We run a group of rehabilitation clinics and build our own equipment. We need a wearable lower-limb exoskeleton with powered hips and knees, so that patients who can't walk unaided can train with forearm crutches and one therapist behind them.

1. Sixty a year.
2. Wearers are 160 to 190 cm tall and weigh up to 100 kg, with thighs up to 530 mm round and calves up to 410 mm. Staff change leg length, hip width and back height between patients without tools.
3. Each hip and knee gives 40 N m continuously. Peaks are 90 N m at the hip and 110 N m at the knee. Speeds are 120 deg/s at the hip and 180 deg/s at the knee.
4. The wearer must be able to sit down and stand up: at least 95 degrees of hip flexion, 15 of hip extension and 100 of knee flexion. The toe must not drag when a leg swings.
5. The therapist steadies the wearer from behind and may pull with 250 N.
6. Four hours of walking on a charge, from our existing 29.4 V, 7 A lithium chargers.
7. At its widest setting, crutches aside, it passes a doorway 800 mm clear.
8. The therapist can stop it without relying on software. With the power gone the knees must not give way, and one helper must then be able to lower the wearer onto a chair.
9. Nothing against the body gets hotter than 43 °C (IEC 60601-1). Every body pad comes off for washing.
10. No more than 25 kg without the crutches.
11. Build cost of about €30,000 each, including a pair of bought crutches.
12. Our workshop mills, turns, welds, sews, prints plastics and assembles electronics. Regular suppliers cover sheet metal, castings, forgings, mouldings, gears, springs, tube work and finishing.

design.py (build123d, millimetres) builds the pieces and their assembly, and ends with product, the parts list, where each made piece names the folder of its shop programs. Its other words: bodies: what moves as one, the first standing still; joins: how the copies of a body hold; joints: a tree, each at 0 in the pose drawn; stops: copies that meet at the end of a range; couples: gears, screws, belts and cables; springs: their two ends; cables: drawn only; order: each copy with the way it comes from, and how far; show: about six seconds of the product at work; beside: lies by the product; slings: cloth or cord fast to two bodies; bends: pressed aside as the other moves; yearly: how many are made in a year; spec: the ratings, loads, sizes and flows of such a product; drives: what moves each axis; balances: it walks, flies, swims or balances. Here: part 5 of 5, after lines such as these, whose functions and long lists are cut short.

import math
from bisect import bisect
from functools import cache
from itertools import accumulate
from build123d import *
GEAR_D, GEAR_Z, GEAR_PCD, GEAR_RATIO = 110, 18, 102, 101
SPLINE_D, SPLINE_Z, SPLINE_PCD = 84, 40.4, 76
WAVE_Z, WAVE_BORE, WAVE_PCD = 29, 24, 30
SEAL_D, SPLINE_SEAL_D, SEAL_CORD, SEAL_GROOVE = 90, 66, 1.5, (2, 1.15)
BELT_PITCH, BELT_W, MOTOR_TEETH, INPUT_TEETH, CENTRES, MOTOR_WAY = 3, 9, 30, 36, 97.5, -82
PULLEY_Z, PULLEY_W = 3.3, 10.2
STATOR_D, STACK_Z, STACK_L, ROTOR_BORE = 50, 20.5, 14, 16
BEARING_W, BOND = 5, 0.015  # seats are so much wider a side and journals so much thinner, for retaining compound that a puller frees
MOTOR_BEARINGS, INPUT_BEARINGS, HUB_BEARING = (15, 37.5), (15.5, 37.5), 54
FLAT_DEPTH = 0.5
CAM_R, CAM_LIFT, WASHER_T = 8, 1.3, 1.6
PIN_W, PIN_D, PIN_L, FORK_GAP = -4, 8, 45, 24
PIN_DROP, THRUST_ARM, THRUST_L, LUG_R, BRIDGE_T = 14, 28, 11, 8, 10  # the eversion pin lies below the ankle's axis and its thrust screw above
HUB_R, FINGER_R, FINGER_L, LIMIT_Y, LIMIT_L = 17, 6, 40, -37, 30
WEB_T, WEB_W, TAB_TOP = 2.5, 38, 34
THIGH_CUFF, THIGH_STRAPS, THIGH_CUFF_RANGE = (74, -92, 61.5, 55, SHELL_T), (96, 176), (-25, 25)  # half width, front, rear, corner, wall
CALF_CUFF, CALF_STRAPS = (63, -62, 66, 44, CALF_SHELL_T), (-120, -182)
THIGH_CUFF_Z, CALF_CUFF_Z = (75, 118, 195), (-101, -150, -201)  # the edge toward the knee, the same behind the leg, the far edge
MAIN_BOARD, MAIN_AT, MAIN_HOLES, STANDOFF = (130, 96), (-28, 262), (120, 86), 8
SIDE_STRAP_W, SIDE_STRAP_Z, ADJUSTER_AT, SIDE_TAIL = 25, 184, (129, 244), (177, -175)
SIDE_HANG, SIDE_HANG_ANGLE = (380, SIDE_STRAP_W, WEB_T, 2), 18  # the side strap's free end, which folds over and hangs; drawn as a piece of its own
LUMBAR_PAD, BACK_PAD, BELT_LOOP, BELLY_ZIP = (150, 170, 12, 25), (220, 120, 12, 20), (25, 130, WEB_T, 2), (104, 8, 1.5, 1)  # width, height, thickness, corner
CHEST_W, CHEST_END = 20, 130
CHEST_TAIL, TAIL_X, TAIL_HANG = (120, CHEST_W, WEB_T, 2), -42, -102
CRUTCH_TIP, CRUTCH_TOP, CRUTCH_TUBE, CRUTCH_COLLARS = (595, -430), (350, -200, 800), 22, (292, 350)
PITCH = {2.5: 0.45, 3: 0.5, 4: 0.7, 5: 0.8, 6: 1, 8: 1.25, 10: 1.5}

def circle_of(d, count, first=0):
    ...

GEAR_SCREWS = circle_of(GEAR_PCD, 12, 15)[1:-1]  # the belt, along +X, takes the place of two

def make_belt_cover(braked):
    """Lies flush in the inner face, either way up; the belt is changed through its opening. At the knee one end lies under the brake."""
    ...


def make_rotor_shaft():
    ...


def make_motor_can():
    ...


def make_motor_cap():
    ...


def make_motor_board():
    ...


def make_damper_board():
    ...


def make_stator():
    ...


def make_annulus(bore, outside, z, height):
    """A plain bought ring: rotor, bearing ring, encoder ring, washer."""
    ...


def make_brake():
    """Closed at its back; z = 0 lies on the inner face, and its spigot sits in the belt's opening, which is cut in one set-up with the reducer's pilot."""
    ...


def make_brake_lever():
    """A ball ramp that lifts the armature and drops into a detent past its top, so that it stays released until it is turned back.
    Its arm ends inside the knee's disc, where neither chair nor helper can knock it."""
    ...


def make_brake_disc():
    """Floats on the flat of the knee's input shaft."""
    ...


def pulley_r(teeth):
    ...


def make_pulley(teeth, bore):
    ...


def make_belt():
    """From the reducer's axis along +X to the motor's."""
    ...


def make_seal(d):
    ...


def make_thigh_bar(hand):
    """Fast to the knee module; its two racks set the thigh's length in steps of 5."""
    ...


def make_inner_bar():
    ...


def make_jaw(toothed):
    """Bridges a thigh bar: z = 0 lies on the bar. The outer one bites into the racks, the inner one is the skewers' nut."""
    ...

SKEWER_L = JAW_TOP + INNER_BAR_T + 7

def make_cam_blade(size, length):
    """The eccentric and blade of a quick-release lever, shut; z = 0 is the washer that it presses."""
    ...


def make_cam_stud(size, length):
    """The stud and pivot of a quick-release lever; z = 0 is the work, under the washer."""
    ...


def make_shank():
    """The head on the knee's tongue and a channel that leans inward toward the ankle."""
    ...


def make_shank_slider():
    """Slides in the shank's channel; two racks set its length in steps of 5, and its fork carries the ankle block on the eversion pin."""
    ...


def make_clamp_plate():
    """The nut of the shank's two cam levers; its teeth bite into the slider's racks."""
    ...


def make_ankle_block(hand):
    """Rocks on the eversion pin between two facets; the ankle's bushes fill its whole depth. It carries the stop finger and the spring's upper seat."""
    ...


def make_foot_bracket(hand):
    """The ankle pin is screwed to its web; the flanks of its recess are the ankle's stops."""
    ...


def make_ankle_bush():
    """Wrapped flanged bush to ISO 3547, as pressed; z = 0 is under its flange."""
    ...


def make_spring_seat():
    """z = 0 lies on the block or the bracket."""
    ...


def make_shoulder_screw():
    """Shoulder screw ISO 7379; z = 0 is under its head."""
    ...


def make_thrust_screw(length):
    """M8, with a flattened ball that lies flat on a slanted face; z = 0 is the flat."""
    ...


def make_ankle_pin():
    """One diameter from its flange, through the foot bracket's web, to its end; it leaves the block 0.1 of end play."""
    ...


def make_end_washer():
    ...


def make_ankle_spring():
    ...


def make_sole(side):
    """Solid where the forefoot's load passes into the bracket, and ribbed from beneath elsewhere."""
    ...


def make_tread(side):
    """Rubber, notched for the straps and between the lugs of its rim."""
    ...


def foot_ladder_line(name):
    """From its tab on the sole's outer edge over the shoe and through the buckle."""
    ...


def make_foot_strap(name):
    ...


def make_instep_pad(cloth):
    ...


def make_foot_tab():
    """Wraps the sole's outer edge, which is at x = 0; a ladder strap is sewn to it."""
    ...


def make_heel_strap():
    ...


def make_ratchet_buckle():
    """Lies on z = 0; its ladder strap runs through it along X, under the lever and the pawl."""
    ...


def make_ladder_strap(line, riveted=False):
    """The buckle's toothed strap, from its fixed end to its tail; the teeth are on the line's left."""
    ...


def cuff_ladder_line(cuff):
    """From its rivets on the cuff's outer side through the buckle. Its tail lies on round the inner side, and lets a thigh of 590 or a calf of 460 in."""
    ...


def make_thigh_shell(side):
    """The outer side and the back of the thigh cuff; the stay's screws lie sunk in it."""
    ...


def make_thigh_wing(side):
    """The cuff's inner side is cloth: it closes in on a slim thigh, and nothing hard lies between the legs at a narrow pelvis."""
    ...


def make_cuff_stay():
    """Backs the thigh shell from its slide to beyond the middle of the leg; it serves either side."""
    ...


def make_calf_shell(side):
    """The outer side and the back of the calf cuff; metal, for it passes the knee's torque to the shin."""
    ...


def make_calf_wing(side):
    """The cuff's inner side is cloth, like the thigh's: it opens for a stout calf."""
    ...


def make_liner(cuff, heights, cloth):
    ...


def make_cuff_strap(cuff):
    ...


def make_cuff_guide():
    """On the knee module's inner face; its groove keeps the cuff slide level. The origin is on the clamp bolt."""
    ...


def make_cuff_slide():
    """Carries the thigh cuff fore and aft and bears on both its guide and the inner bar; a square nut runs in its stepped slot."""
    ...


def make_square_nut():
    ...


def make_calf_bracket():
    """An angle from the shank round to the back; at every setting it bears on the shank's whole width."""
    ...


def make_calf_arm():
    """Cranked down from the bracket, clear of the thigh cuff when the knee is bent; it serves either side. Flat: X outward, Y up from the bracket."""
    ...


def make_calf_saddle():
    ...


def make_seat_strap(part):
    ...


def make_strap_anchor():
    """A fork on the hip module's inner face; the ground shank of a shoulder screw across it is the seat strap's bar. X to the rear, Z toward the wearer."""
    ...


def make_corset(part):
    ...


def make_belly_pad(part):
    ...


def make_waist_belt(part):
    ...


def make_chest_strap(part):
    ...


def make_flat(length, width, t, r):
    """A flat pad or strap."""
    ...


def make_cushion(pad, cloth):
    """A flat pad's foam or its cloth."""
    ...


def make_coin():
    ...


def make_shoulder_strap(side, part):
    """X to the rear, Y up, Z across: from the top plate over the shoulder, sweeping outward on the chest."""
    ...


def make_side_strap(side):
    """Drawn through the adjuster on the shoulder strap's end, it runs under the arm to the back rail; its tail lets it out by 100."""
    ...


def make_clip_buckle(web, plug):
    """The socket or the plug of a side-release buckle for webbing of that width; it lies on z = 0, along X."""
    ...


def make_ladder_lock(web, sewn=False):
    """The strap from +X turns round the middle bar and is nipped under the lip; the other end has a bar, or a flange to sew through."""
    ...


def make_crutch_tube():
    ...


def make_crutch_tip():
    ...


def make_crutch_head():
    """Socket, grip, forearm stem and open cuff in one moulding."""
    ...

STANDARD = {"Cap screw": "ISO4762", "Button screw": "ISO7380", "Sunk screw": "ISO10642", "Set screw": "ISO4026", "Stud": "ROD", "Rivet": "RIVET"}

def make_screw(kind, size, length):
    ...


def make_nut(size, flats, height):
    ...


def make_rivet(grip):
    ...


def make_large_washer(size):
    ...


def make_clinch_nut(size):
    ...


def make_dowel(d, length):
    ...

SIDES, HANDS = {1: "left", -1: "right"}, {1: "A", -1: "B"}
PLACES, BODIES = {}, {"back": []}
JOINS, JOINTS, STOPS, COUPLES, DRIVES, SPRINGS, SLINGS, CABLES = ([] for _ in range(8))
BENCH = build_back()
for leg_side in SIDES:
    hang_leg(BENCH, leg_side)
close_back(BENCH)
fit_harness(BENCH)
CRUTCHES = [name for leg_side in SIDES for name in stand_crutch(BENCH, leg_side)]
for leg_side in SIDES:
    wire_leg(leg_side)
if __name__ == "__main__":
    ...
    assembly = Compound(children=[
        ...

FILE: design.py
        *[place * make_seal(SEAL_D) for place in PLACES["O-ring"]],  # O-ring
        *[place * make_seal(SPLINE_SEAL_D) for place in PLACES["Spline O-ring"]],  # Spline O-ring
        *[place * make_pulley(INPUT_TEETH, 10) for place in PLACES["Pulley 36T"]],  # Pulley 36T
        *[place * make_pulley(MOTOR_TEETH, 8) for place in PLACES["Pulley 30T"]],  # Pulley 30T
        *[place * make_belt() for place in PLACES["Toothed belt"]],  # Toothed belt
        *[place * make_belt_cover(False) for place in PLACES["Hip belt cover"]],  # Hip belt cover
        *[place * make_belt_cover(True) for place in PLACES["Knee belt cover"]],  # Knee belt cover
        *[place * make_motor_can() for place in PLACES["Motor can"]],  # Motor can
        *[place * make_motor_cap() for place in PLACES["Motor cap"]],  # Motor cap
        *[place * make_stator() for place in PLACES["Motor stator"]],  # Motor stator
        *[place * make_annulus(ROTOR_BORE, 30.4, STACK_Z, STACK_L) for place in PLACES["Motor rotor"]],  # Motor rotor
        *[place * make_rotor_shaft() for place in PLACES["Rotor shaft"]],  # Rotor shaft
        *[place * make_annulus(10.04, 28, STACK_Z + STACK_L, 2) for place in PLACES["Motor encoder ring"]],  # Motor encoder ring
        *[place * make_annulus(21, 38, MOTOR_BEARINGS[1] + 0.5, 1.5) for place in PLACES["Motor encoder head"]],  # Motor encoder head
        *[place * make_brake() for place in PLACES["Brake"]],  # Brake
        *[place * make_brake_disc() for place in PLACES["Brake disc"]],  # Brake disc
        *[place * make_brake_lever() for place in PLACES["Brake lever"]],  # Brake lever
        *[place * make_motor_board() for place in PLACES["Motor board"]],  # Motor board
        *[place * make_damper_board() for place in PLACES["Damper board"]],  # Damper board
        *[place * make_annulus(10.6, 16, 0, BEARING_W) for place in PLACES["Bearing 688 outer ring"]],  # Bearing 688 outer ring
        *[place * make_annulus(8, 10.6, 0, BEARING_W) for place in PLACES["Bearing 688 inner ring"]],  # Bearing 688 inner ring
        *[place * make_annulus(12.9, 19, 0, BEARING_W) for place in PLACES["Bearing 6800 outer ring"]],  # Bearing 6800 outer ring
        *[place * make_annulus(10, 12.9, 0, BEARING_W) for place in PLACES["Bearing 6800 inner ring"]],  # Bearing 6800 inner ring
        *[place * make_annulus(14.9, 21, 0, BEARING_W) for place in PLACES["Bearing 6801 outer ring"]],  # Bearing 6801 outer ring
        *[place * make_annulus(12, 14.9, 0, BEARING_W) for place in PLACES["Bearing 6801 inner ring"]],  # Bearing 6801 inner ring
        *[place * make_dowel(5, 45) for place in PLACES["Dowel 5x45"]],  # Dowel 5x45
        *[place * make_thigh_bar(-1) for place in PLACES["Thigh bar left"]],  # Thigh bar left
        *[place * make_thigh_bar(1) for place in PLACES["Thigh bar right"]],  # Thigh bar right
        *[place * make_inner_bar() for place in PLACES["Inner bar"]],  # Inner bar
        *[place * make_jaw(True) for place in PLACES["Toothed jaw"]],  # Toothed jaw
        *[place * make_jaw(False) for place in PLACES["Nut jaw"]],  # Nut jaw
        *[place * make_annulus(6.4, 12, 0, WASHER_T) for place in PLACES["Washer M6"]],  # Washer M6
        *[place * make_annulus(8.4, 16, 0, WASHER_T) for place in PLACES["Washer M8"]],  # Washer M8
        *[place * make_cam_stud(6, SKEWER_L) for place in PLACES["Skewer"]],  # Skewer
        *[place * make_cam_blade(6, 58) for place in PLACES["Skewer lever"]],  # Skewer lever
        *[place * make_cuff_guide() for place in PLACES["Cuff guide"]],  # Cuff guide
        *[place * make_cuff_slide() for place in PLACES["Cuff slide"]],  # Cuff slide
        *[place * make_cuff_stay() for place in PLACES["Cuff stay"]],  # Cuff stay
        *[place * make_square_nut() for place in PLACES["Square nut"]],  # Square nut
        *[place * make_cam_stud(6, 76) for place in PLACES["Cuff lever M6x76"]],  # Cuff lever M6x76
        *[place * make_thigh_shell(1) for place in PLACES["Thigh shell left"]],  # Thigh shell left
        *[place * make_thigh_shell(-1) for place in PLACES["Thigh shell right"]],  # Thigh shell right
        *[place * make_thigh_wing(1) for place in PLACES["Thigh wing left"]],  # Thigh wing left
        *[place * make_thigh_wing(-1) for place in PLACES["Thigh wing right"]],  # Thigh wing right
        *[place * make_liner(THIGH_CUFF, THIGH_CUFF_Z, False) for place in PLACES["Thigh liner"]],  # Thigh liner
        *[place * make_liner(THIGH_CUFF, THIGH_CUFF_Z, True) for place in PLACES["Thigh liner cover"]],  # Thigh liner cover
        *[place * make_coin() for place in PLACES["Hook coin"]],  # Hook coin
        *[place * make_cuff_strap(THIGH_CUFF) for place in PLACES["Thigh strap"]],  # Thigh strap
        *[place * make_ladder_strap(cuff_ladder_line(THIGH_CUFF), True) for place in PLACES["Thigh ladder strap"]],  # Thigh ladder strap
        *[place * make_ratchet_buckle() for place in PLACES["Ratchet buckle"]],  # Ratchet buckle
        *[place * make_shank() for place in PLACES["Shank"]],  # Shank
        *[place * make_shank_slider() for place in PLACES["Shank slider"]],  # Shank slider
        *[place * make_clamp_plate() for place in PLACES["Clamp plate"]],  # Clamp plate
        *[place * make_cam_stud(6, 35) for place in PLACES["Shank lever M6x35"]],  # Shank lever M6x35
        *[place * make_cam_blade(6, 55) for place in PLACES["Shank lever blade"]],  # Shank lever blade
        *[place * make_calf_bracket() for place in PLACES["Calf bracket"]],  # Calf bracket
        *[place * make_calf_arm() for place in PLACES["Calf arm"]],  # Calf arm
        *[place * make_calf_saddle() for place in PLACES["Calf saddle"]],  # Calf saddle
        *[place * make_cam_stud(6, 17) for place in PLACES["Cuff lever M6x17"]],  # Cuff lever M6x17
        *[place * make_cam_stud(8, 24) for place in PLACES["Cuff lever M8x24"]],  # Cuff lever M8x24
        *[place * make_cam_blade(8, 65) for place in PLACES["Calf lever blade"]],  # Calf lever blade
        *[place * make_calf_shell(1) for place in PLACES["Calf shell left"]],  # Calf shell left
        *[place * make_calf_shell(-1) for place in PLACES["Calf shell right"]],  # Calf shell right
        *[place * make_calf_wing(1) for place in PLACES["Calf wing left"]],  # Calf wing left
        *[place * make_calf_wing(-1) for place in PLACES["Calf wing right"]],  # Calf wing right
        *[place * make_liner(CALF_CUFF, CALF_CUFF_Z, False) for place in PLACES["Calf liner"]],  # Calf liner
        *[place * make_liner(CALF_CUFF, CALF_CUFF_Z, True) for place in PLACES["Calf liner cover"]],  # Calf liner cover
        *[place * make_cuff_strap(CALF_CUFF) for place in PLACES["Calf strap"]],  # Calf strap
        *[place * make_ladder_strap(cuff_ladder_line(CALF_CUFF), True) for place in PLACES["Calf ladder strap"]],  # Calf ladder strap
        *[place * make_ankle_block(1) for place in PLACES["Ankle block left"]],  # Ankle block left
        *[place * make_ankle_block(-1) for place in PLACES["Ankle block right"]],  # Ankle block right

        *[place * make_shoulder_screw() for place in PLACES["Eversion pin"]],  # Eversion pin
        *[place * make_nut(6, 10, 7) for place in PLACES["Lock nut M6"]],  # Lock nut M6
        *[place * make_ankle_pin() for place in PLACES["Ankle pin"]],  # Ankle pin
        *[place * make_end_washer() for place in PLACES["End washer"]],  # End washer
        *[place * make_ankle_bush() for place in PLACES["Ankle bush"]],  # Ankle bush
        *[place * make_ankle_spring() for place in PLACES["Ankle spring"]],  # Ankle spring
        *[place * make_spring_seat() for place in PLACES["Spring seat"]],  # Spring seat
        *[place * make_thrust_screw(LIMIT_L) for place in PLACES["Limit screw"]],  # Limit screw
        *[place * make_thrust_screw(THRUST_L) for place in PLACES["Eversion screw"]],  # Eversion screw
        *[place * make_foot_bracket(1) for place in PLACES["Foot bracket left"]],  # Foot bracket left
        *[place * make_foot_bracket(-1) for place in PLACES["Foot bracket right"]],  # Foot bracket right
        *[place * make_sole(1) for place in PLACES["Sole left"]],  # Sole left
        *[place * make_sole(-1) for place in PLACES["Sole right"]],  # Sole right
        *[place * make_tread(1) for place in PLACES["Tread left"]],  # Tread left
        *[place * make_tread(-1) for place in PLACES["Tread right"]],  # Tread right
        *[place * make_foot_strap("instep") for place in PLACES["Instep strap"]],  # Instep strap
        *[place * make_instep_pad(False) for place in PLACES["Instep pad"]],  # Instep pad
        *[place * make_instep_pad(True) for place in PLACES["Instep pad cover"]],  # Instep pad cover
        *[place * make_foot_strap("toe") for place in PLACES["Toe strap"]],  # Toe strap
        *[place * make_foot_tab() for place in PLACES["Foot tab"]],  # Foot tab
        *[place * make_ladder_strap(foot_ladder_line("instep")) for place in PLACES["Instep ladder strap"]],  # Instep ladder strap
        *[place * make_ladder_strap(foot_ladder_line("toe")) for place in PLACES["Toe ladder strap"]],  # Toe ladder strap
        *[place * make_heel_strap() for place in PLACES["Heel strap"]],  # Heel strap
        *[place * make_seat_strap("strap") for place in PLACES["Seat strap"]],  # Seat strap
        *[place * make_seat_strap("tab") for place in PLACES["Seat tab"]],  # Seat tab
        *[place * make_shoulder_screw() for place in PLACES["Seat bar"]],  # Seat bar
        *[place * make_strap_anchor() for place in PLACES["Strap anchor"]],  # Strap anchor
        *[place * make_corset("skin") for place in PLACES["Corset"]],  # Corset
        *[place * make_corset("foam") for place in PLACES["Corset lining"]],  # Corset lining
        *[place * make_corset("cloth") for place in PLACES["Corset lining cover"]],  # Corset lining cover
        *[place * make_cushion(LUMBAR_PAD, False) for place in PLACES["Lumbar pad"]],  # Lumbar pad
        *[place * make_cushion(LUMBAR_PAD, True) for place in PLACES["Lumbar pad cover"]],  # Lumbar pad cover
        *[place * make_cushion(BACK_PAD, False) for place in PLACES["Back pad"]],  # Back pad
        *[place * make_cushion(BACK_PAD, True) for place in PLACES["Back pad cover"]],  # Back pad cover
        *[place * make_belly_pad("skin") for place in PLACES["Belly pad"]],  # Belly pad
        *[place * make_belly_pad("foam") for place in PLACES["Belly lining"]],  # Belly lining
        *[place * make_belly_pad("cloth") for place in PLACES["Belly lining cover"]],  # Belly lining cover
        *[place * make_flat(*BELLY_ZIP) for place in PLACES["Belly zip"]],  # Belly zip
        *[place * make_waist_belt("front") for place in PLACES["Waist belt"]],  # Waist belt
        *[place * make_waist_belt("tab") for place in PLACES["Belt tab"]],  # Belt tab
        *[place * make_waist_belt("strap") for place in PLACES["Belt strap"]],  # Belt strap
        *[place * make_flat(*BELT_LOOP) for place in PLACES["Belt loop"]],  # Belt loop
        *[place * make_clip_buckle(WEB_W, False) for place in PLACES["Belt buckle"]],  # Belt buckle
        *[place * make_clip_buckle(WEB_W, True) for place in PLACES["Belt buckle plug"]],  # Belt buckle plug
        *[place * make_ladder_lock(WEB_W) for place in PLACES["Ladder lock"]],  # Ladder lock
        *[place * make_shoulder_strap(1, "skin") for place in PLACES["Shoulder strap left"]],  # Shoulder strap left
        *[place * make_shoulder_strap(-1, "skin") for place in PLACES["Shoulder strap right"]],  # Shoulder strap right
        *[place * make_shoulder_strap(1, "foam") for place in PLACES["Shoulder pad left"]],  # Shoulder pad left
        *[place * make_shoulder_strap(1, "cloth") for place in PLACES["Shoulder pad cover left"]],  # Shoulder pad cover left
        *[place * make_shoulder_strap(-1, "foam") for place in PLACES["Shoulder pad right"]],  # Shoulder pad right
        *[place * make_shoulder_strap(-1, "cloth") for place in PLACES["Shoulder pad cover right"]],  # Shoulder pad cover right
        *[place * make_side_strap(1) for place in PLACES["Side strap left"]],  # Side strap left
        *[place * make_side_strap(-1) for place in PLACES["Side strap right"]],  # Side strap right
        *[place * make_chest_strap("strap") for place in PLACES["Chest strap"]],  # Chest strap
        *[place * make_chest_strap("tab") for place in PLACES["Chest tab"]],  # Chest tab
        *[place * make_flat(*CHEST_TAIL) for place in PLACES["Chest strap tail"]],  # Chest strap tail
        *[place * make_flat(*SIDE_HANG) for place in PLACES["Side strap tail"]],  # Side strap tail
        *[place * make_ladder_lock(SIDE_STRAP_W, True) for place in PLACES["Strap adjuster"]],  # Strap adjuster
        *[place * make_clip_buckle(CHEST_W, False) for place in PLACES["Chest buckle"]],  # Chest buckle
        *[place * make_clip_buckle(CHEST_W, True) for place in PLACES["Chest buckle plug"]],  # Chest buckle plug
        *[place * make_crutch_tube() for place in PLACES["Crutch tube"]],  # Crutch tube
        *[place * make_crutch_tip() for place in PLACES["Crutch tip"]],  # Crutch tip
        *[place * make_crutch_head() for place in PLACES["Crutch head"]],  # Crutch head
        *[place * make_annulus(2, 30, 122, 3) for place in PLACES["Crutch grip end"]],  # Crutch grip end
        *[place * make_annulus(CRUTCH_TUBE, 27, 0, 18) for place in PLACES["Crutch collar"]],  # Crutch collar
        *[place * make_large_washer(4) for place in PLACES["Large washer M4"]],  # Large washer M4
        *[place * make_large_washer(5) for place in PLACES["Large washer M5"]],  # Large washer M5
        *[place * make_clinch_nut(4) for place in PLACES["Clinch nut M4"]],  # Clinch nut M4
        *[place * make_clinch_nut(5) for place in PLACES["Clinch nut M5"]],  # Clinch nut M5
        *[place * make_rivet(5) for place in PLACES["Rivet 4x5"]],  # Rivet 4x5
        *[place * make_rivet(6) for place in PLACES["Rivet 4x6"]],  # Rivet 4x6
        *[place * make_rivet(9) for place in PLACES["Rivet 4x9"]],  # Rivet 4x9
        *[place * make_rivet(13) for place in PLACES["Rivet 4x13"]],  # Rivet 4x13
        *[place * make_screw("Button screw", 2.5, 6) for place in PLACES["Button screw M2.5x6"]],  # Button screw M2.5x6
        *[place * make_screw("Button screw", 2.5, 8) for place in PLACES["Button screw M2.5x8"]],  # Button screw M2.5x8
        *[place * make_screw("Button screw", 3, 6) for place in PLACES["Button screw M3x6"]],  # Button screw M3x6
        *[place * make_screw("Button screw", 3, 8) for place in PLACES["Button screw M3x8"]],  # Button screw M3x8
        *[place * make_screw("Button screw", 4, 8) for place in PLACES["Button screw M4x8"]],  # Button screw M4x8
        *[place * make_screw("Button screw", 4, 10) for place in PLACES["Button screw M4x10"]],  # Button screw M4x10
        *[place * make_screw("Button screw", 4, 12) for place in PLACES["Button screw M4x12"]],  # Button screw M4x12
        *[place * make_screw("Button screw", 5, 10) for place in PLACES["Button screw M5x10"]],  # Button screw M5x10
        *[place * make_screw("Button screw", 5, 12) for place in PLACES["Button screw M5x12"]],  # Button screw M5x12
        *[place * make_screw("Button screw", 5, 16) for place in PLACES["Button screw M5x16"]],  # Button screw M5x16
        *[place * make_screw("Button screw", 6, 20) for place in PLACES["Button screw M6x20"]],  # Button screw M6x20
        *[place * make_screw("Cap screw", 2.5, 8) for place in PLACES["Cap screw M2.5x8"]],  # Cap screw M2.5x8
        *[place * make_screw("Cap screw", 3, 8) for place in PLACES["Cap screw M3x8"]],  # Cap screw M3x8
        *[place * make_screw("Cap screw", 3, 14) for place in PLACES["Cap screw M3x14"]],  # Cap screw M3x14
        *[place * make_screw("Cap screw", 3, 20) for place in PLACES["Cap screw M3x20"]],  # Cap screw M3x20
        *[place * make_screw("Cap screw", 4, 5) for place in PLACES["Cap screw M4x5"]],  # Cap screw M4x5
        *[place * make_screw("Cap screw", 4, 12) for place in PLACES["Cap screw M4x12"]],  # Cap screw M4x12
        *[place * make_screw("Cap screw", 4, 20) for place in PLACES["Cap screw M4x20"]],  # Cap screw M4x20
        *[place * make_screw("Cap screw", 4, 50) for place in PLACES["Cap screw M4x50"]],  # Cap screw M4x50
        *[place * make_screw("Cap screw", 5, 12) for place in PLACES["Cap screw M5x12"]],  # Cap screw M5x12
        *[place * make_screw("Cap screw", 5, 45) for place in PLACES["Cap screw M5x45"]],  # Cap screw M5x45
        *[place * make_screw("Cap screw", 10, 60) for place in PLACES["Cap screw M10x60"]],  # Cap screw M10x60
        *[place * make_screw("Set screw", 3, 6) for place in PLACES["Set screw M3x6"]],  # Set screw M3x6
        *[place * make_screw("Stud", 6, 25) for place in PLACES["Stud M6x25"]],  # Stud M6x25
        *[place * make_screw("Sunk screw", 3, 8) for place in PLACES["Sunk screw M3x8"]],  # Sunk screw M3x8
        *[place * make_screw("Sunk screw", 4, 12) for place in PLACES["Sunk screw M4x12"]],  # Sunk screw M4x12
        *[place * make_screw("Sunk screw", 4, 16) for place in PLACES["Sunk screw M4x16"]],  # Sunk screw M4x16
        *[place * make_screw("Sunk screw", 4, 25) for place in PLACES["Sunk screw M4x25"]],  # Sunk screw M4x25
        *[place * make_screw("Sunk screw", 5, 10) for place in PLACES["Sunk screw M5x10"]],  # Sunk screw M5x10
        *[place * make_screw("Sunk screw", 5, 12) for place in PLACES["Sunk screw M5x12"]],  # Sunk screw M5x12
        *[place * make_screw("Sunk screw", 5, 16) for place in PLACES["Sunk screw M5x16"]],  # Sunk screw M5x16
        *[place * make_screw("Sunk screw", 5, 20) for place in PLACES["Sunk screw M5x20"]],  # Sunk screw M5x20
    ])


def made(name, material, finish, **words):
    return {name: {"folder": name.lower().replace(" ", "_"), "material": material, "finish": finish, **words}}


def pair(name, material, finish, ends=("left", "right"), **words):
    return {key: value for end in ends for key, value in made(f"{name} {end}", material, finish, **words).items()}


def bought(name, what, material, finish, grams, *threads):
    return {name: {"bought": what, "material": material, "finish": finish, "grams": grams, **({"threads": list(threads)} if threads else {})}}


def thread(male, d, start, end, pitch=None):
    return {"male": male, "d": d, "pitch": pitch or PITCH[d], "from": list(start), "to": list(end)}


def cam_stud(name, what):
    size, length = (int(n) for n in name.rpartition("M")[2].split("x"))
    return bought(name, what, "steel", "steel", round(size * size * (length + 26) / 165), thread(True, size, (0, 0, 0), (0, 0, -length)))


ALLOY, STRONG, SHEET, STAINLESS = "aluminium 6061-T6", "aluminium 7075-T6", "aluminium 5052-H32", "stainless steel 303"
SILVER, BLACK, GREY, DARK, CLOTH = "aluminium", "#1c1c1e paint", "#6b6e72 plastic", "#55585c plastic", "#17171a plastic"
REDUCER = "strain wave reducer with crossed-roller bearing, size 25, 100:1, flat hat type"
MOTOR = "frameless brushless motor 50 x 14, 24 V 200 W, 0.45 N m rated, 1.35 N m peak, with thermistor"
BRAKE = "spring-applied brake 60 x 14, 24 V 8 W, 1.6 N m, enclosed, with latching hand release"
CRUTCH = "forearm crutch, aluminium, height-adjustable"
SKEWER = "quick-release skewer M6 with eccentric lever"
BLACK_CAM, BRIGHT_CAM, LARGE_CAM = (f"eccentric cam lever {kind}, stud cut to length" for kind in ("M6, black, 4 kN", "M6, bright, 4 kN", "M8, black, 8 kN"))
RATCHET, BELT_BUCKLE, CHEST_BUCKLE = "sew-on ratchet buckle with ladder strap, 20 mm", "side-release buckle, 38 mm", "side-release buckle, 20 mm, adjustable"
LOOM_COUPLER = "in-line coupler, keyed and latching, 2 x 30 A and 3 signals"

PIECES = {
    **made("Pelvis beam", ALLOY, SILVER), **made("Base plate", STRONG, SILVER), **pair("Back rail", ALLOY, SILVER), **made("Back plate", ALLOY, SILVER),
    **made("Battery pad", "rubber", "black rubber"), **made("Battery clip", SHEET, SILVER), **made("Upper back cover", "ABS", GREY), **made("Lower back cover", "ABS", GREY),
    **made("Back post", STRONG, SILVER), **made("Top plate", ALLOY, BLACK), **made("Tablet holder", "ABS", CLOTH), **made("Height nut plate", "stainless steel 304", "stainless steel"),
    **made("Main board", "FR4", "green"), **made("Motor board", "FR4", "green"), **made("Damper board", "FR4", "green"),
    **pair("Barrel cover", "ABS", GREY), **made("Width nut", "stainless steel 304", "stainless steel"),
    **made("Pelvis slide", STRONG, SILVER), **made("Handle post", STRONG, SILVER),
    **made("Handle foot", "ABS", GREY), **made("Handle head", "ABS", GREY),
    **pair("Pelvis arm", STRONG, DARK.replace("plastic", "paint")), **pair("Inner arm cover", "ABS", GREY), **pair("Outer arm cover", "ABS", GREY), **made("End cap", "ABS", "#2a2c30 plastic"),
    **made("Tongue lid", ALLOY, DARK.replace("plastic", "paint")), **pair("Hip inner plate", ALLOY, SILVER, "AB"), **pair("Knee inner plate", ALLOY, SILVER, "AB"), **pair("Hip plate", ALLOY, SILVER, "AB"), **pair("Knee plate", ALLOY, SILVER, "AB"),
    **made("Hip belt cover", SHEET, SILVER), **made("Knee belt cover", SHEET, SILVER), **made("Front beam", ALLOY, SILVER), **made("Spacer M4", ALLOY, SILVER), **made("Spacer M6", ALLOY, SILVER), **pair("Motor cover", "ABS", DARK, "AB"),
    **made("Hub cap", ALLOY, SILVER), **made("Output ring", STRONG, SILVER), **made("Blue band", "ABS", "#2f7396 plastic", flexible=True),
    **made("Hip input shaft", STAINLESS, "stainless steel"), **made("Knee input shaft", STAINLESS, "stainless steel"), **made("Reducer lid", ALLOY, SILVER), **made("Motor can", ALLOY, SILVER), **made("Motor cap", ALLOY, SILVER), **made("Rotor shaft", STAINLESS, "stainless steel"),
    **pair("Thigh bar", STRONG, SILVER), **made("Inner bar", STRONG, SILVER), **made("Toothed jaw", STRONG, SILVER), **made("Nut jaw", STRONG, SILVER),
    **made("Cuff guide", ALLOY, BLACK), **made("Cuff slide", ALLOY, BLACK), **made("Cuff stay", STRONG, BLACK), **pair("Thigh shell", "ABS", CLOTH), **made("Thigh liner", "foam", CLOTH), **made("Thigh strap", "fabric", CLOTH),
    **made("Shank", ALLOY, SILVER), **made("Shank slider", STRONG, SILVER), **made("Clamp plate", STRONG, SILVER), **made("Calf bracket", STRONG, SILVER), **made("Calf saddle", ALLOY, BLACK),
    **pair("Calf shell", ALLOY, BLACK), **made("Calf liner", "foam", CLOTH), **made("Calf strap", "fabric", CLOTH),
    **pair("Ankle block", STRONG, SILVER), **made("Ankle pin", "stainless steel 420", "stainless steel"), **made("End washer", STAINLESS, "stainless steel"), **made("Ankle spring", "spring steel", "steel"), **pair("Foot bracket", STRONG, BLACK),
    **pair("Sole", STRONG, BLACK), **pair("Tread", "rubber", "black rubber"),
    **{key: value for name in ("Instep strap", "Toe strap", "Heel strap", "Seat strap", "Waist belt", "Belt loop", "Chest strap", "Chest strap tail", "Corset", "Belly pad") for key, value in made(name, "fabric", CLOTH).items()},
    **{key: value for name in ("Corset lining", "Lumbar pad", "Back pad", "Belly lining", "Instep pad") for key, value in made(name, "foam", CLOTH).items()},
    **pair("Shoulder pad", "foam", CLOTH), **pair("Shoulder strap", "fabric", CLOTH), **pair("Side strap", "fabric", CLOTH),
    **{key: value for name in ("Foot tab", "Belt tab", "Belt strap", "Chest tab") for key, value in made(name, "fabric", CLOTH).items()}, **pair("Thigh wing", "fabric", CLOTH),
    **made("Front plate", ALLOY, SILVER), **made("Loom guard", "acetal (POM)", "#2a2c30 plastic"), **made("Calf arm", STRONG, BLACK), **made("Strap anchor", ALLOY, BLACK), **made("Spring seat", ALLOY, SILVER),
    **{key: value for name in ("Thigh liner", "Calf liner", "Instep pad", "Corset lining", "Lumbar pad", "Back pad", "Belly lining") for key, value in made(f"{name} cover", "fabric", CLOTH).items()},
    **pair("Shoulder pad cover", "fabric", CLOTH), **pair("Calf wing", "fabric", CLOTH), **made("Seat tab", "fabric", CLOTH), **made("Side strap tail", "fabric", CLOTH),

    **bought("Flexspline", REDUCER, "steel", "steel", 480, *(thread(False, 4, (x, y, GEAR_Z), (x, y, GEAR_Z + 10)) for x, y in GEAR_SCREWS)),
    **bought("Circular spline", REDUCER, "steel", "steel", 370, *(thread(False, 4, (x, y, SPLINE_Z), (x, y, SPLINE_Z - 9)) for x, y in circle_of(SPLINE_PCD, 12, 15))),
    **bought("Wave generator", REDUCER, "steel", "steel", 95, *(thread(False, 3, (x, y, WAVE_Z), (x, y, WAVE_Z + 6.5)) for x, y in circle_of(WAVE_PCD, 4))),
    **bought("Motor stator", MOTOR, "steel", "copper", 110), **bought("Motor rotor", MOTOR, "steel", "steel", 45),
    **bought("Brake", BRAKE, "steel", "blackened steel", 160), **bought("Brake disc", BRAKE, "steel", "steel", 20), **bought("Brake lever", BRAKE, "steel", "blackened steel", 20),
    **bought("Motor encoder ring", "magnetic ring encoder 14 bit, 3.3 V, for a 10 mm shaft", "steel", "blackened steel", 6), **bought("Motor encoder head", "magnetic ring encoder 14 bit, 3.3 V, for a 10 mm shaft", "FR4", "green", 3),
    **bought("Joint encoder ring", "absolute magnetic ring encoder 17 bit, 3.3 V, for a 14 mm hub", "steel", "blackened steel", 4), **bought("Joint encoder head", "absolute magnetic ring encoder 17 bit, 3.3 V, for a 14 mm hub", "FR4", "green", 3),
    **{key: value for teeth, bore in ((INPUT_TEETH, 10), (MOTOR_TEETH, 8)) for key, value in bought(
        f"Pulley {teeth}T", f"toothed pulley 3M, {teeth} teeth, D-bore {bore}", ALLOY, SILVER, teeth // 2, thread(False, 3, (bore / 2 - FLAT_DEPTH, 0, PULLEY_W / 2), (pulley_r(teeth), 0, PULLEY_W / 2))).items()},
    **bought("Toothed belt", "toothed belt 294-3M-9, 3 mm pitch", "rubber", "black rubber", 7),
    **bought("Service plug", "rubber blanking plug for a 10 mm hole, square head", "rubber", "black rubber", 1),
    **bought("Large washer M4", "large washer ISO 7093 M4", "steel", "zinc steel", 0.8), **bought("Large washer M5", "large washer ISO 7093 M5", "steel", "zinc steel", 1.5),
    **bought("Cover post", "hexagon standoff M3 x 44, male and female", ALLOY, SILVER, 3, thread(True, 3, (0, 0, 0), (0, 0, -6)), thread(False, 3, (0, 0, 44), (0, 0, 36))),
    **bought("Skewer", SKEWER, "steel", "steel", 22, thread(True, 6, (0, 0, 20 - SKEWER_L), (0, 0, -SKEWER_L))), **bought("Skewer lever", SKEWER, ALLOY, SILVER, 14),
    **{key: value for name in ("Height lever M6x24", "Width lever M6x15", "Cuff lever M6x76", "Cuff lever M6x17") for key, value in cam_stud(name, BLACK_CAM).items()}, **bought("Lever blade", BLACK_CAM, ALLOY, BLACK, 14),
    **cam_stud("Shank lever M6x35", BRIGHT_CAM), **bought("Shank lever blade", BRIGHT_CAM, ALLOY, SILVER, 14), **cam_stud("Cuff lever M8x24", LARGE_CAM), **bought("Calf lever blade", LARGE_CAM, ALLOY, BLACK, 20),
    **bought("Square nut", "square nut DIN 557 M6", "steel", "zinc steel", 3, thread(False, 6, (0, 0, 0), (0, 0, 5))),
    **bought("Ankle bush", "flanged dry bush ISO 3547 14 x 16 x 12, steel-backed PTFE", "steel", "zinc steel", 5),
    **{key: value for name in ("Eversion pin", "Seat bar") for key, value in bought(name, "shoulder screw ISO 7379 8 x 45, M6", "steel", "steel", 24, thread(True, 6, (0, 0, -PIN_L), (0, 0, -PIN_L - 11))).items()},
    **bought("Limit screw", "thrust screw M8 x 30 with flattened ball and nylon patch", "steel", "blackened steel", 9, thread(True, 8, (0, 0, LIMIT_L), (0, 0, 1.3))),
    **bought("Eversion screw", "thrust screw M8 x 10 with flattened ball and nylon patch", "steel", "blackened steel", 3, thread(True, 8, (0, 0, THRUST_L), (0, 0, 1.3))),
    **bought("Ratchet buckle", RATCHET, "PA6", "#2a2c30 plastic", 14),
    **{key: value for name, grams in (("Thigh", 15), ("Calf", 14), ("Instep", 9), ("Toe", 9)) for key, value in bought(f"{name} ladder strap", RATCHET, "TPU", "#2a2c30 plastic", grams).items()},
    **bought("Belt buckle", BELT_BUCKLE, "acetal (POM)", "#2a2c30 plastic", 9), **bought("Belt buckle plug", BELT_BUCKLE, "acetal (POM)", "#2a2c30 plastic", 7),
    **bought("Chest buckle", CHEST_BUCKLE, "acetal (POM)", "#2a2c30 plastic", 4), **bought("Chest buckle plug", CHEST_BUCKLE, "acetal (POM)", "#2a2c30 plastic", 3),
    **bought("Ladder lock", "ladder lock, 38 mm", "acetal (POM)", "#2a2c30 plastic", 6), **bought("Strap adjuster", "sew-on ladder lock, 25 mm", "acetal (POM)", "#2a2c30 plastic", 4),
    **bought("Hook coin", "self-adhesive hook-tape coin, 20 mm", "PA6", CLOTH, 0.2), **bought("Belly zip", "coil zip 5 mm, 100 long", "PA6", "#2a2c30 plastic", 2),
    **bought("Loom socket", LOOM_COUPLER, "PA6", CLOTH, 5), **bought("Loom plug", LOOM_COUPLER, "PA6", CLOTH, 5), **bought("Loom sleeve", "slit rubber sleeve 7 x 10 x 12 for a cable", "rubber", "black rubber", 1),
    **bought("Loom grommet", "slit rubber grommet for a 16 mm hole in a 2 mm wall, 7 mm cable", "rubber", "black rubber", 1.5),
    **bought("Braking resistor", "aluminium-clad resistor 6.8 ohm 50 W, 250 W for 5 s", ALLOY, "brass", 30),
    **bought("Charging socket", "DC panel socket 5.5 x 2.5, 30 V 10 A, M8 x 1", "brass C360", "nickel", 5, thread(True, 8, (0, 0, 0), (0, 0, -8), 1)),
    **bought("Grip", "rubber handle grip 25 x 86", "rubber", "black rubber", 28),
    **bought("Emergency stop button", "emergency stop button 16 mm, latching, two NC contacts 30 V 2 A", "PA6", "#c0281e plastic", 18, thread(True, 16, (0, 0, 0), (0, 0, -12), 1)),
    **bought("Pause button", "push button 16 mm, NO contact 30 V 1 A", "PA6", CLOTH, 12, thread(True, 16, (0, 0, 0), (0, 0, -12), 1)),
    **bought("Main switch", "snap-in rocker switch 21 x 15, 30 V 6 A", "PA6", CLOTH, 4),
    **bought("Button nut", "ring nut M16 x 1", "PA6", CLOTH, 1, thread(False, 16, (0, 0, 0), (0, 0, 3), 1)),
    **bought("Battery", "lithium-ion battery 7S2P 25.55 V 5.7 Ah with protection board and thermistor", "ABS", "#2a4f8f plastic", 700),
    **bought("Computer", "single-board computer 65 x 30 with Wi-Fi and Bluetooth, 5 V 3 W", "FR4", "green", 12),
    **bought("Tablet", "8 inch tablet with its own cell", "PC-ABS", "#101012 plastic", 345),
    **bought("Crutch tube", CRUTCH, ALLOY, SILVER, 250), **bought("Crutch head", CRUTCH, "PP", CLOTH, 300), **bought("Crutch tip", CRUTCH, "rubber", "black rubber", 45),
    **bought("Crutch collar", CRUTCH, "PP", CLOTH, 8), **bought("Crutch grip end", CRUTCH, "acrylic", "#c0281e plastic", 4),

    **{f"Bearing {size} {ring} ring": {"bought": f"BEARING {size}"} for size in (688, 6800, 6801) for ring in ("outer", "inner")},
    **{name: {"bought": what} for name, what in (
        ("O-ring", f"ORING {SEAL_D}x{SEAL_CORD}"), ("Spline O-ring", f"ORING {SPLINE_SEAL_D}x{SEAL_CORD}"), ("Dowel 5x45", "ISO2338 5x45"), ("Washer M6", "ISO7089 M6"), ("Washer M8", "ISO7089 M8"), ("Lock nut M6", "ISO7040 M6"),
        ("Standoff", f"STANDOFF M3x{STANDOFF}"), ("Standoff M2.5", f"STANDOFF M2.5x{STANDOFF}"), ("Clinch nut M4", "CLINCH M4"), ("Clinch nut M5", "CLINCH M5"), ("Insert M4", "INSERT M4x6"), ("Socket nut", "ISO4035 M8x1"))},
    **{name: {"bought": f"{STANDARD[kind]} {size}", "finish": "zinc steel"} for name in PLACES for kind, _, size in [name.rpartition(" ")] if kind in STANDARD},
}

STAND = {f"{name} {axis}": 0 for name in SIDES.values() for axis in ("hip", "knee", "ankle")}


def stride(name):
    """One leg lifts, reaches and sets down."""
    return [{"move": {f"{name} hip": 68, f"{name} knee": 85, f"{name} ankle": -8}, "seconds": 1.2},
            {"move": {f"{name} hip": 30, f"{name} knee": 8, f"{name} ankle": -4}, "seconds": 0.9}, {"move": STAND, "seconds": 0.9}]


product = {
    "name": "Lower-limb rehabilitation exoskeleton",
    "yearly": 60,
    "pieces": PIECES,
    "bodies": BODIES,
    "joins": JOINS,
    "joints": JOINTS,
    "stops": STOPS,
    "couples": COUPLES,
    "drives": DRIVES,
    "springs": SPRINGS,
    "slings": SLINGS,
    "bends": [["Seat strap-1", "Inner bar-2"]],
    "cables": CABLES,
    "order": BENCH.steps,
    "show": stride("left") + stride("right"),
    "balances": True,  # it has no balance of its own: the wearer keeps it, with the crutches; empty, it is sat on a chair
    "beside": CRUTCHES,
    "spec": {"grams": 25000 + 2 * 615, "volts": 25.55, "watts": 70, "run_hours": 4,
             "loads": [{"on": "Grip-1", "newtons": 250, "way": [0, 1, 0]}, {"joint": "left hip", "newton_metres": 90}, {"joint": "left knee", "newton_metres": 110}]},
}
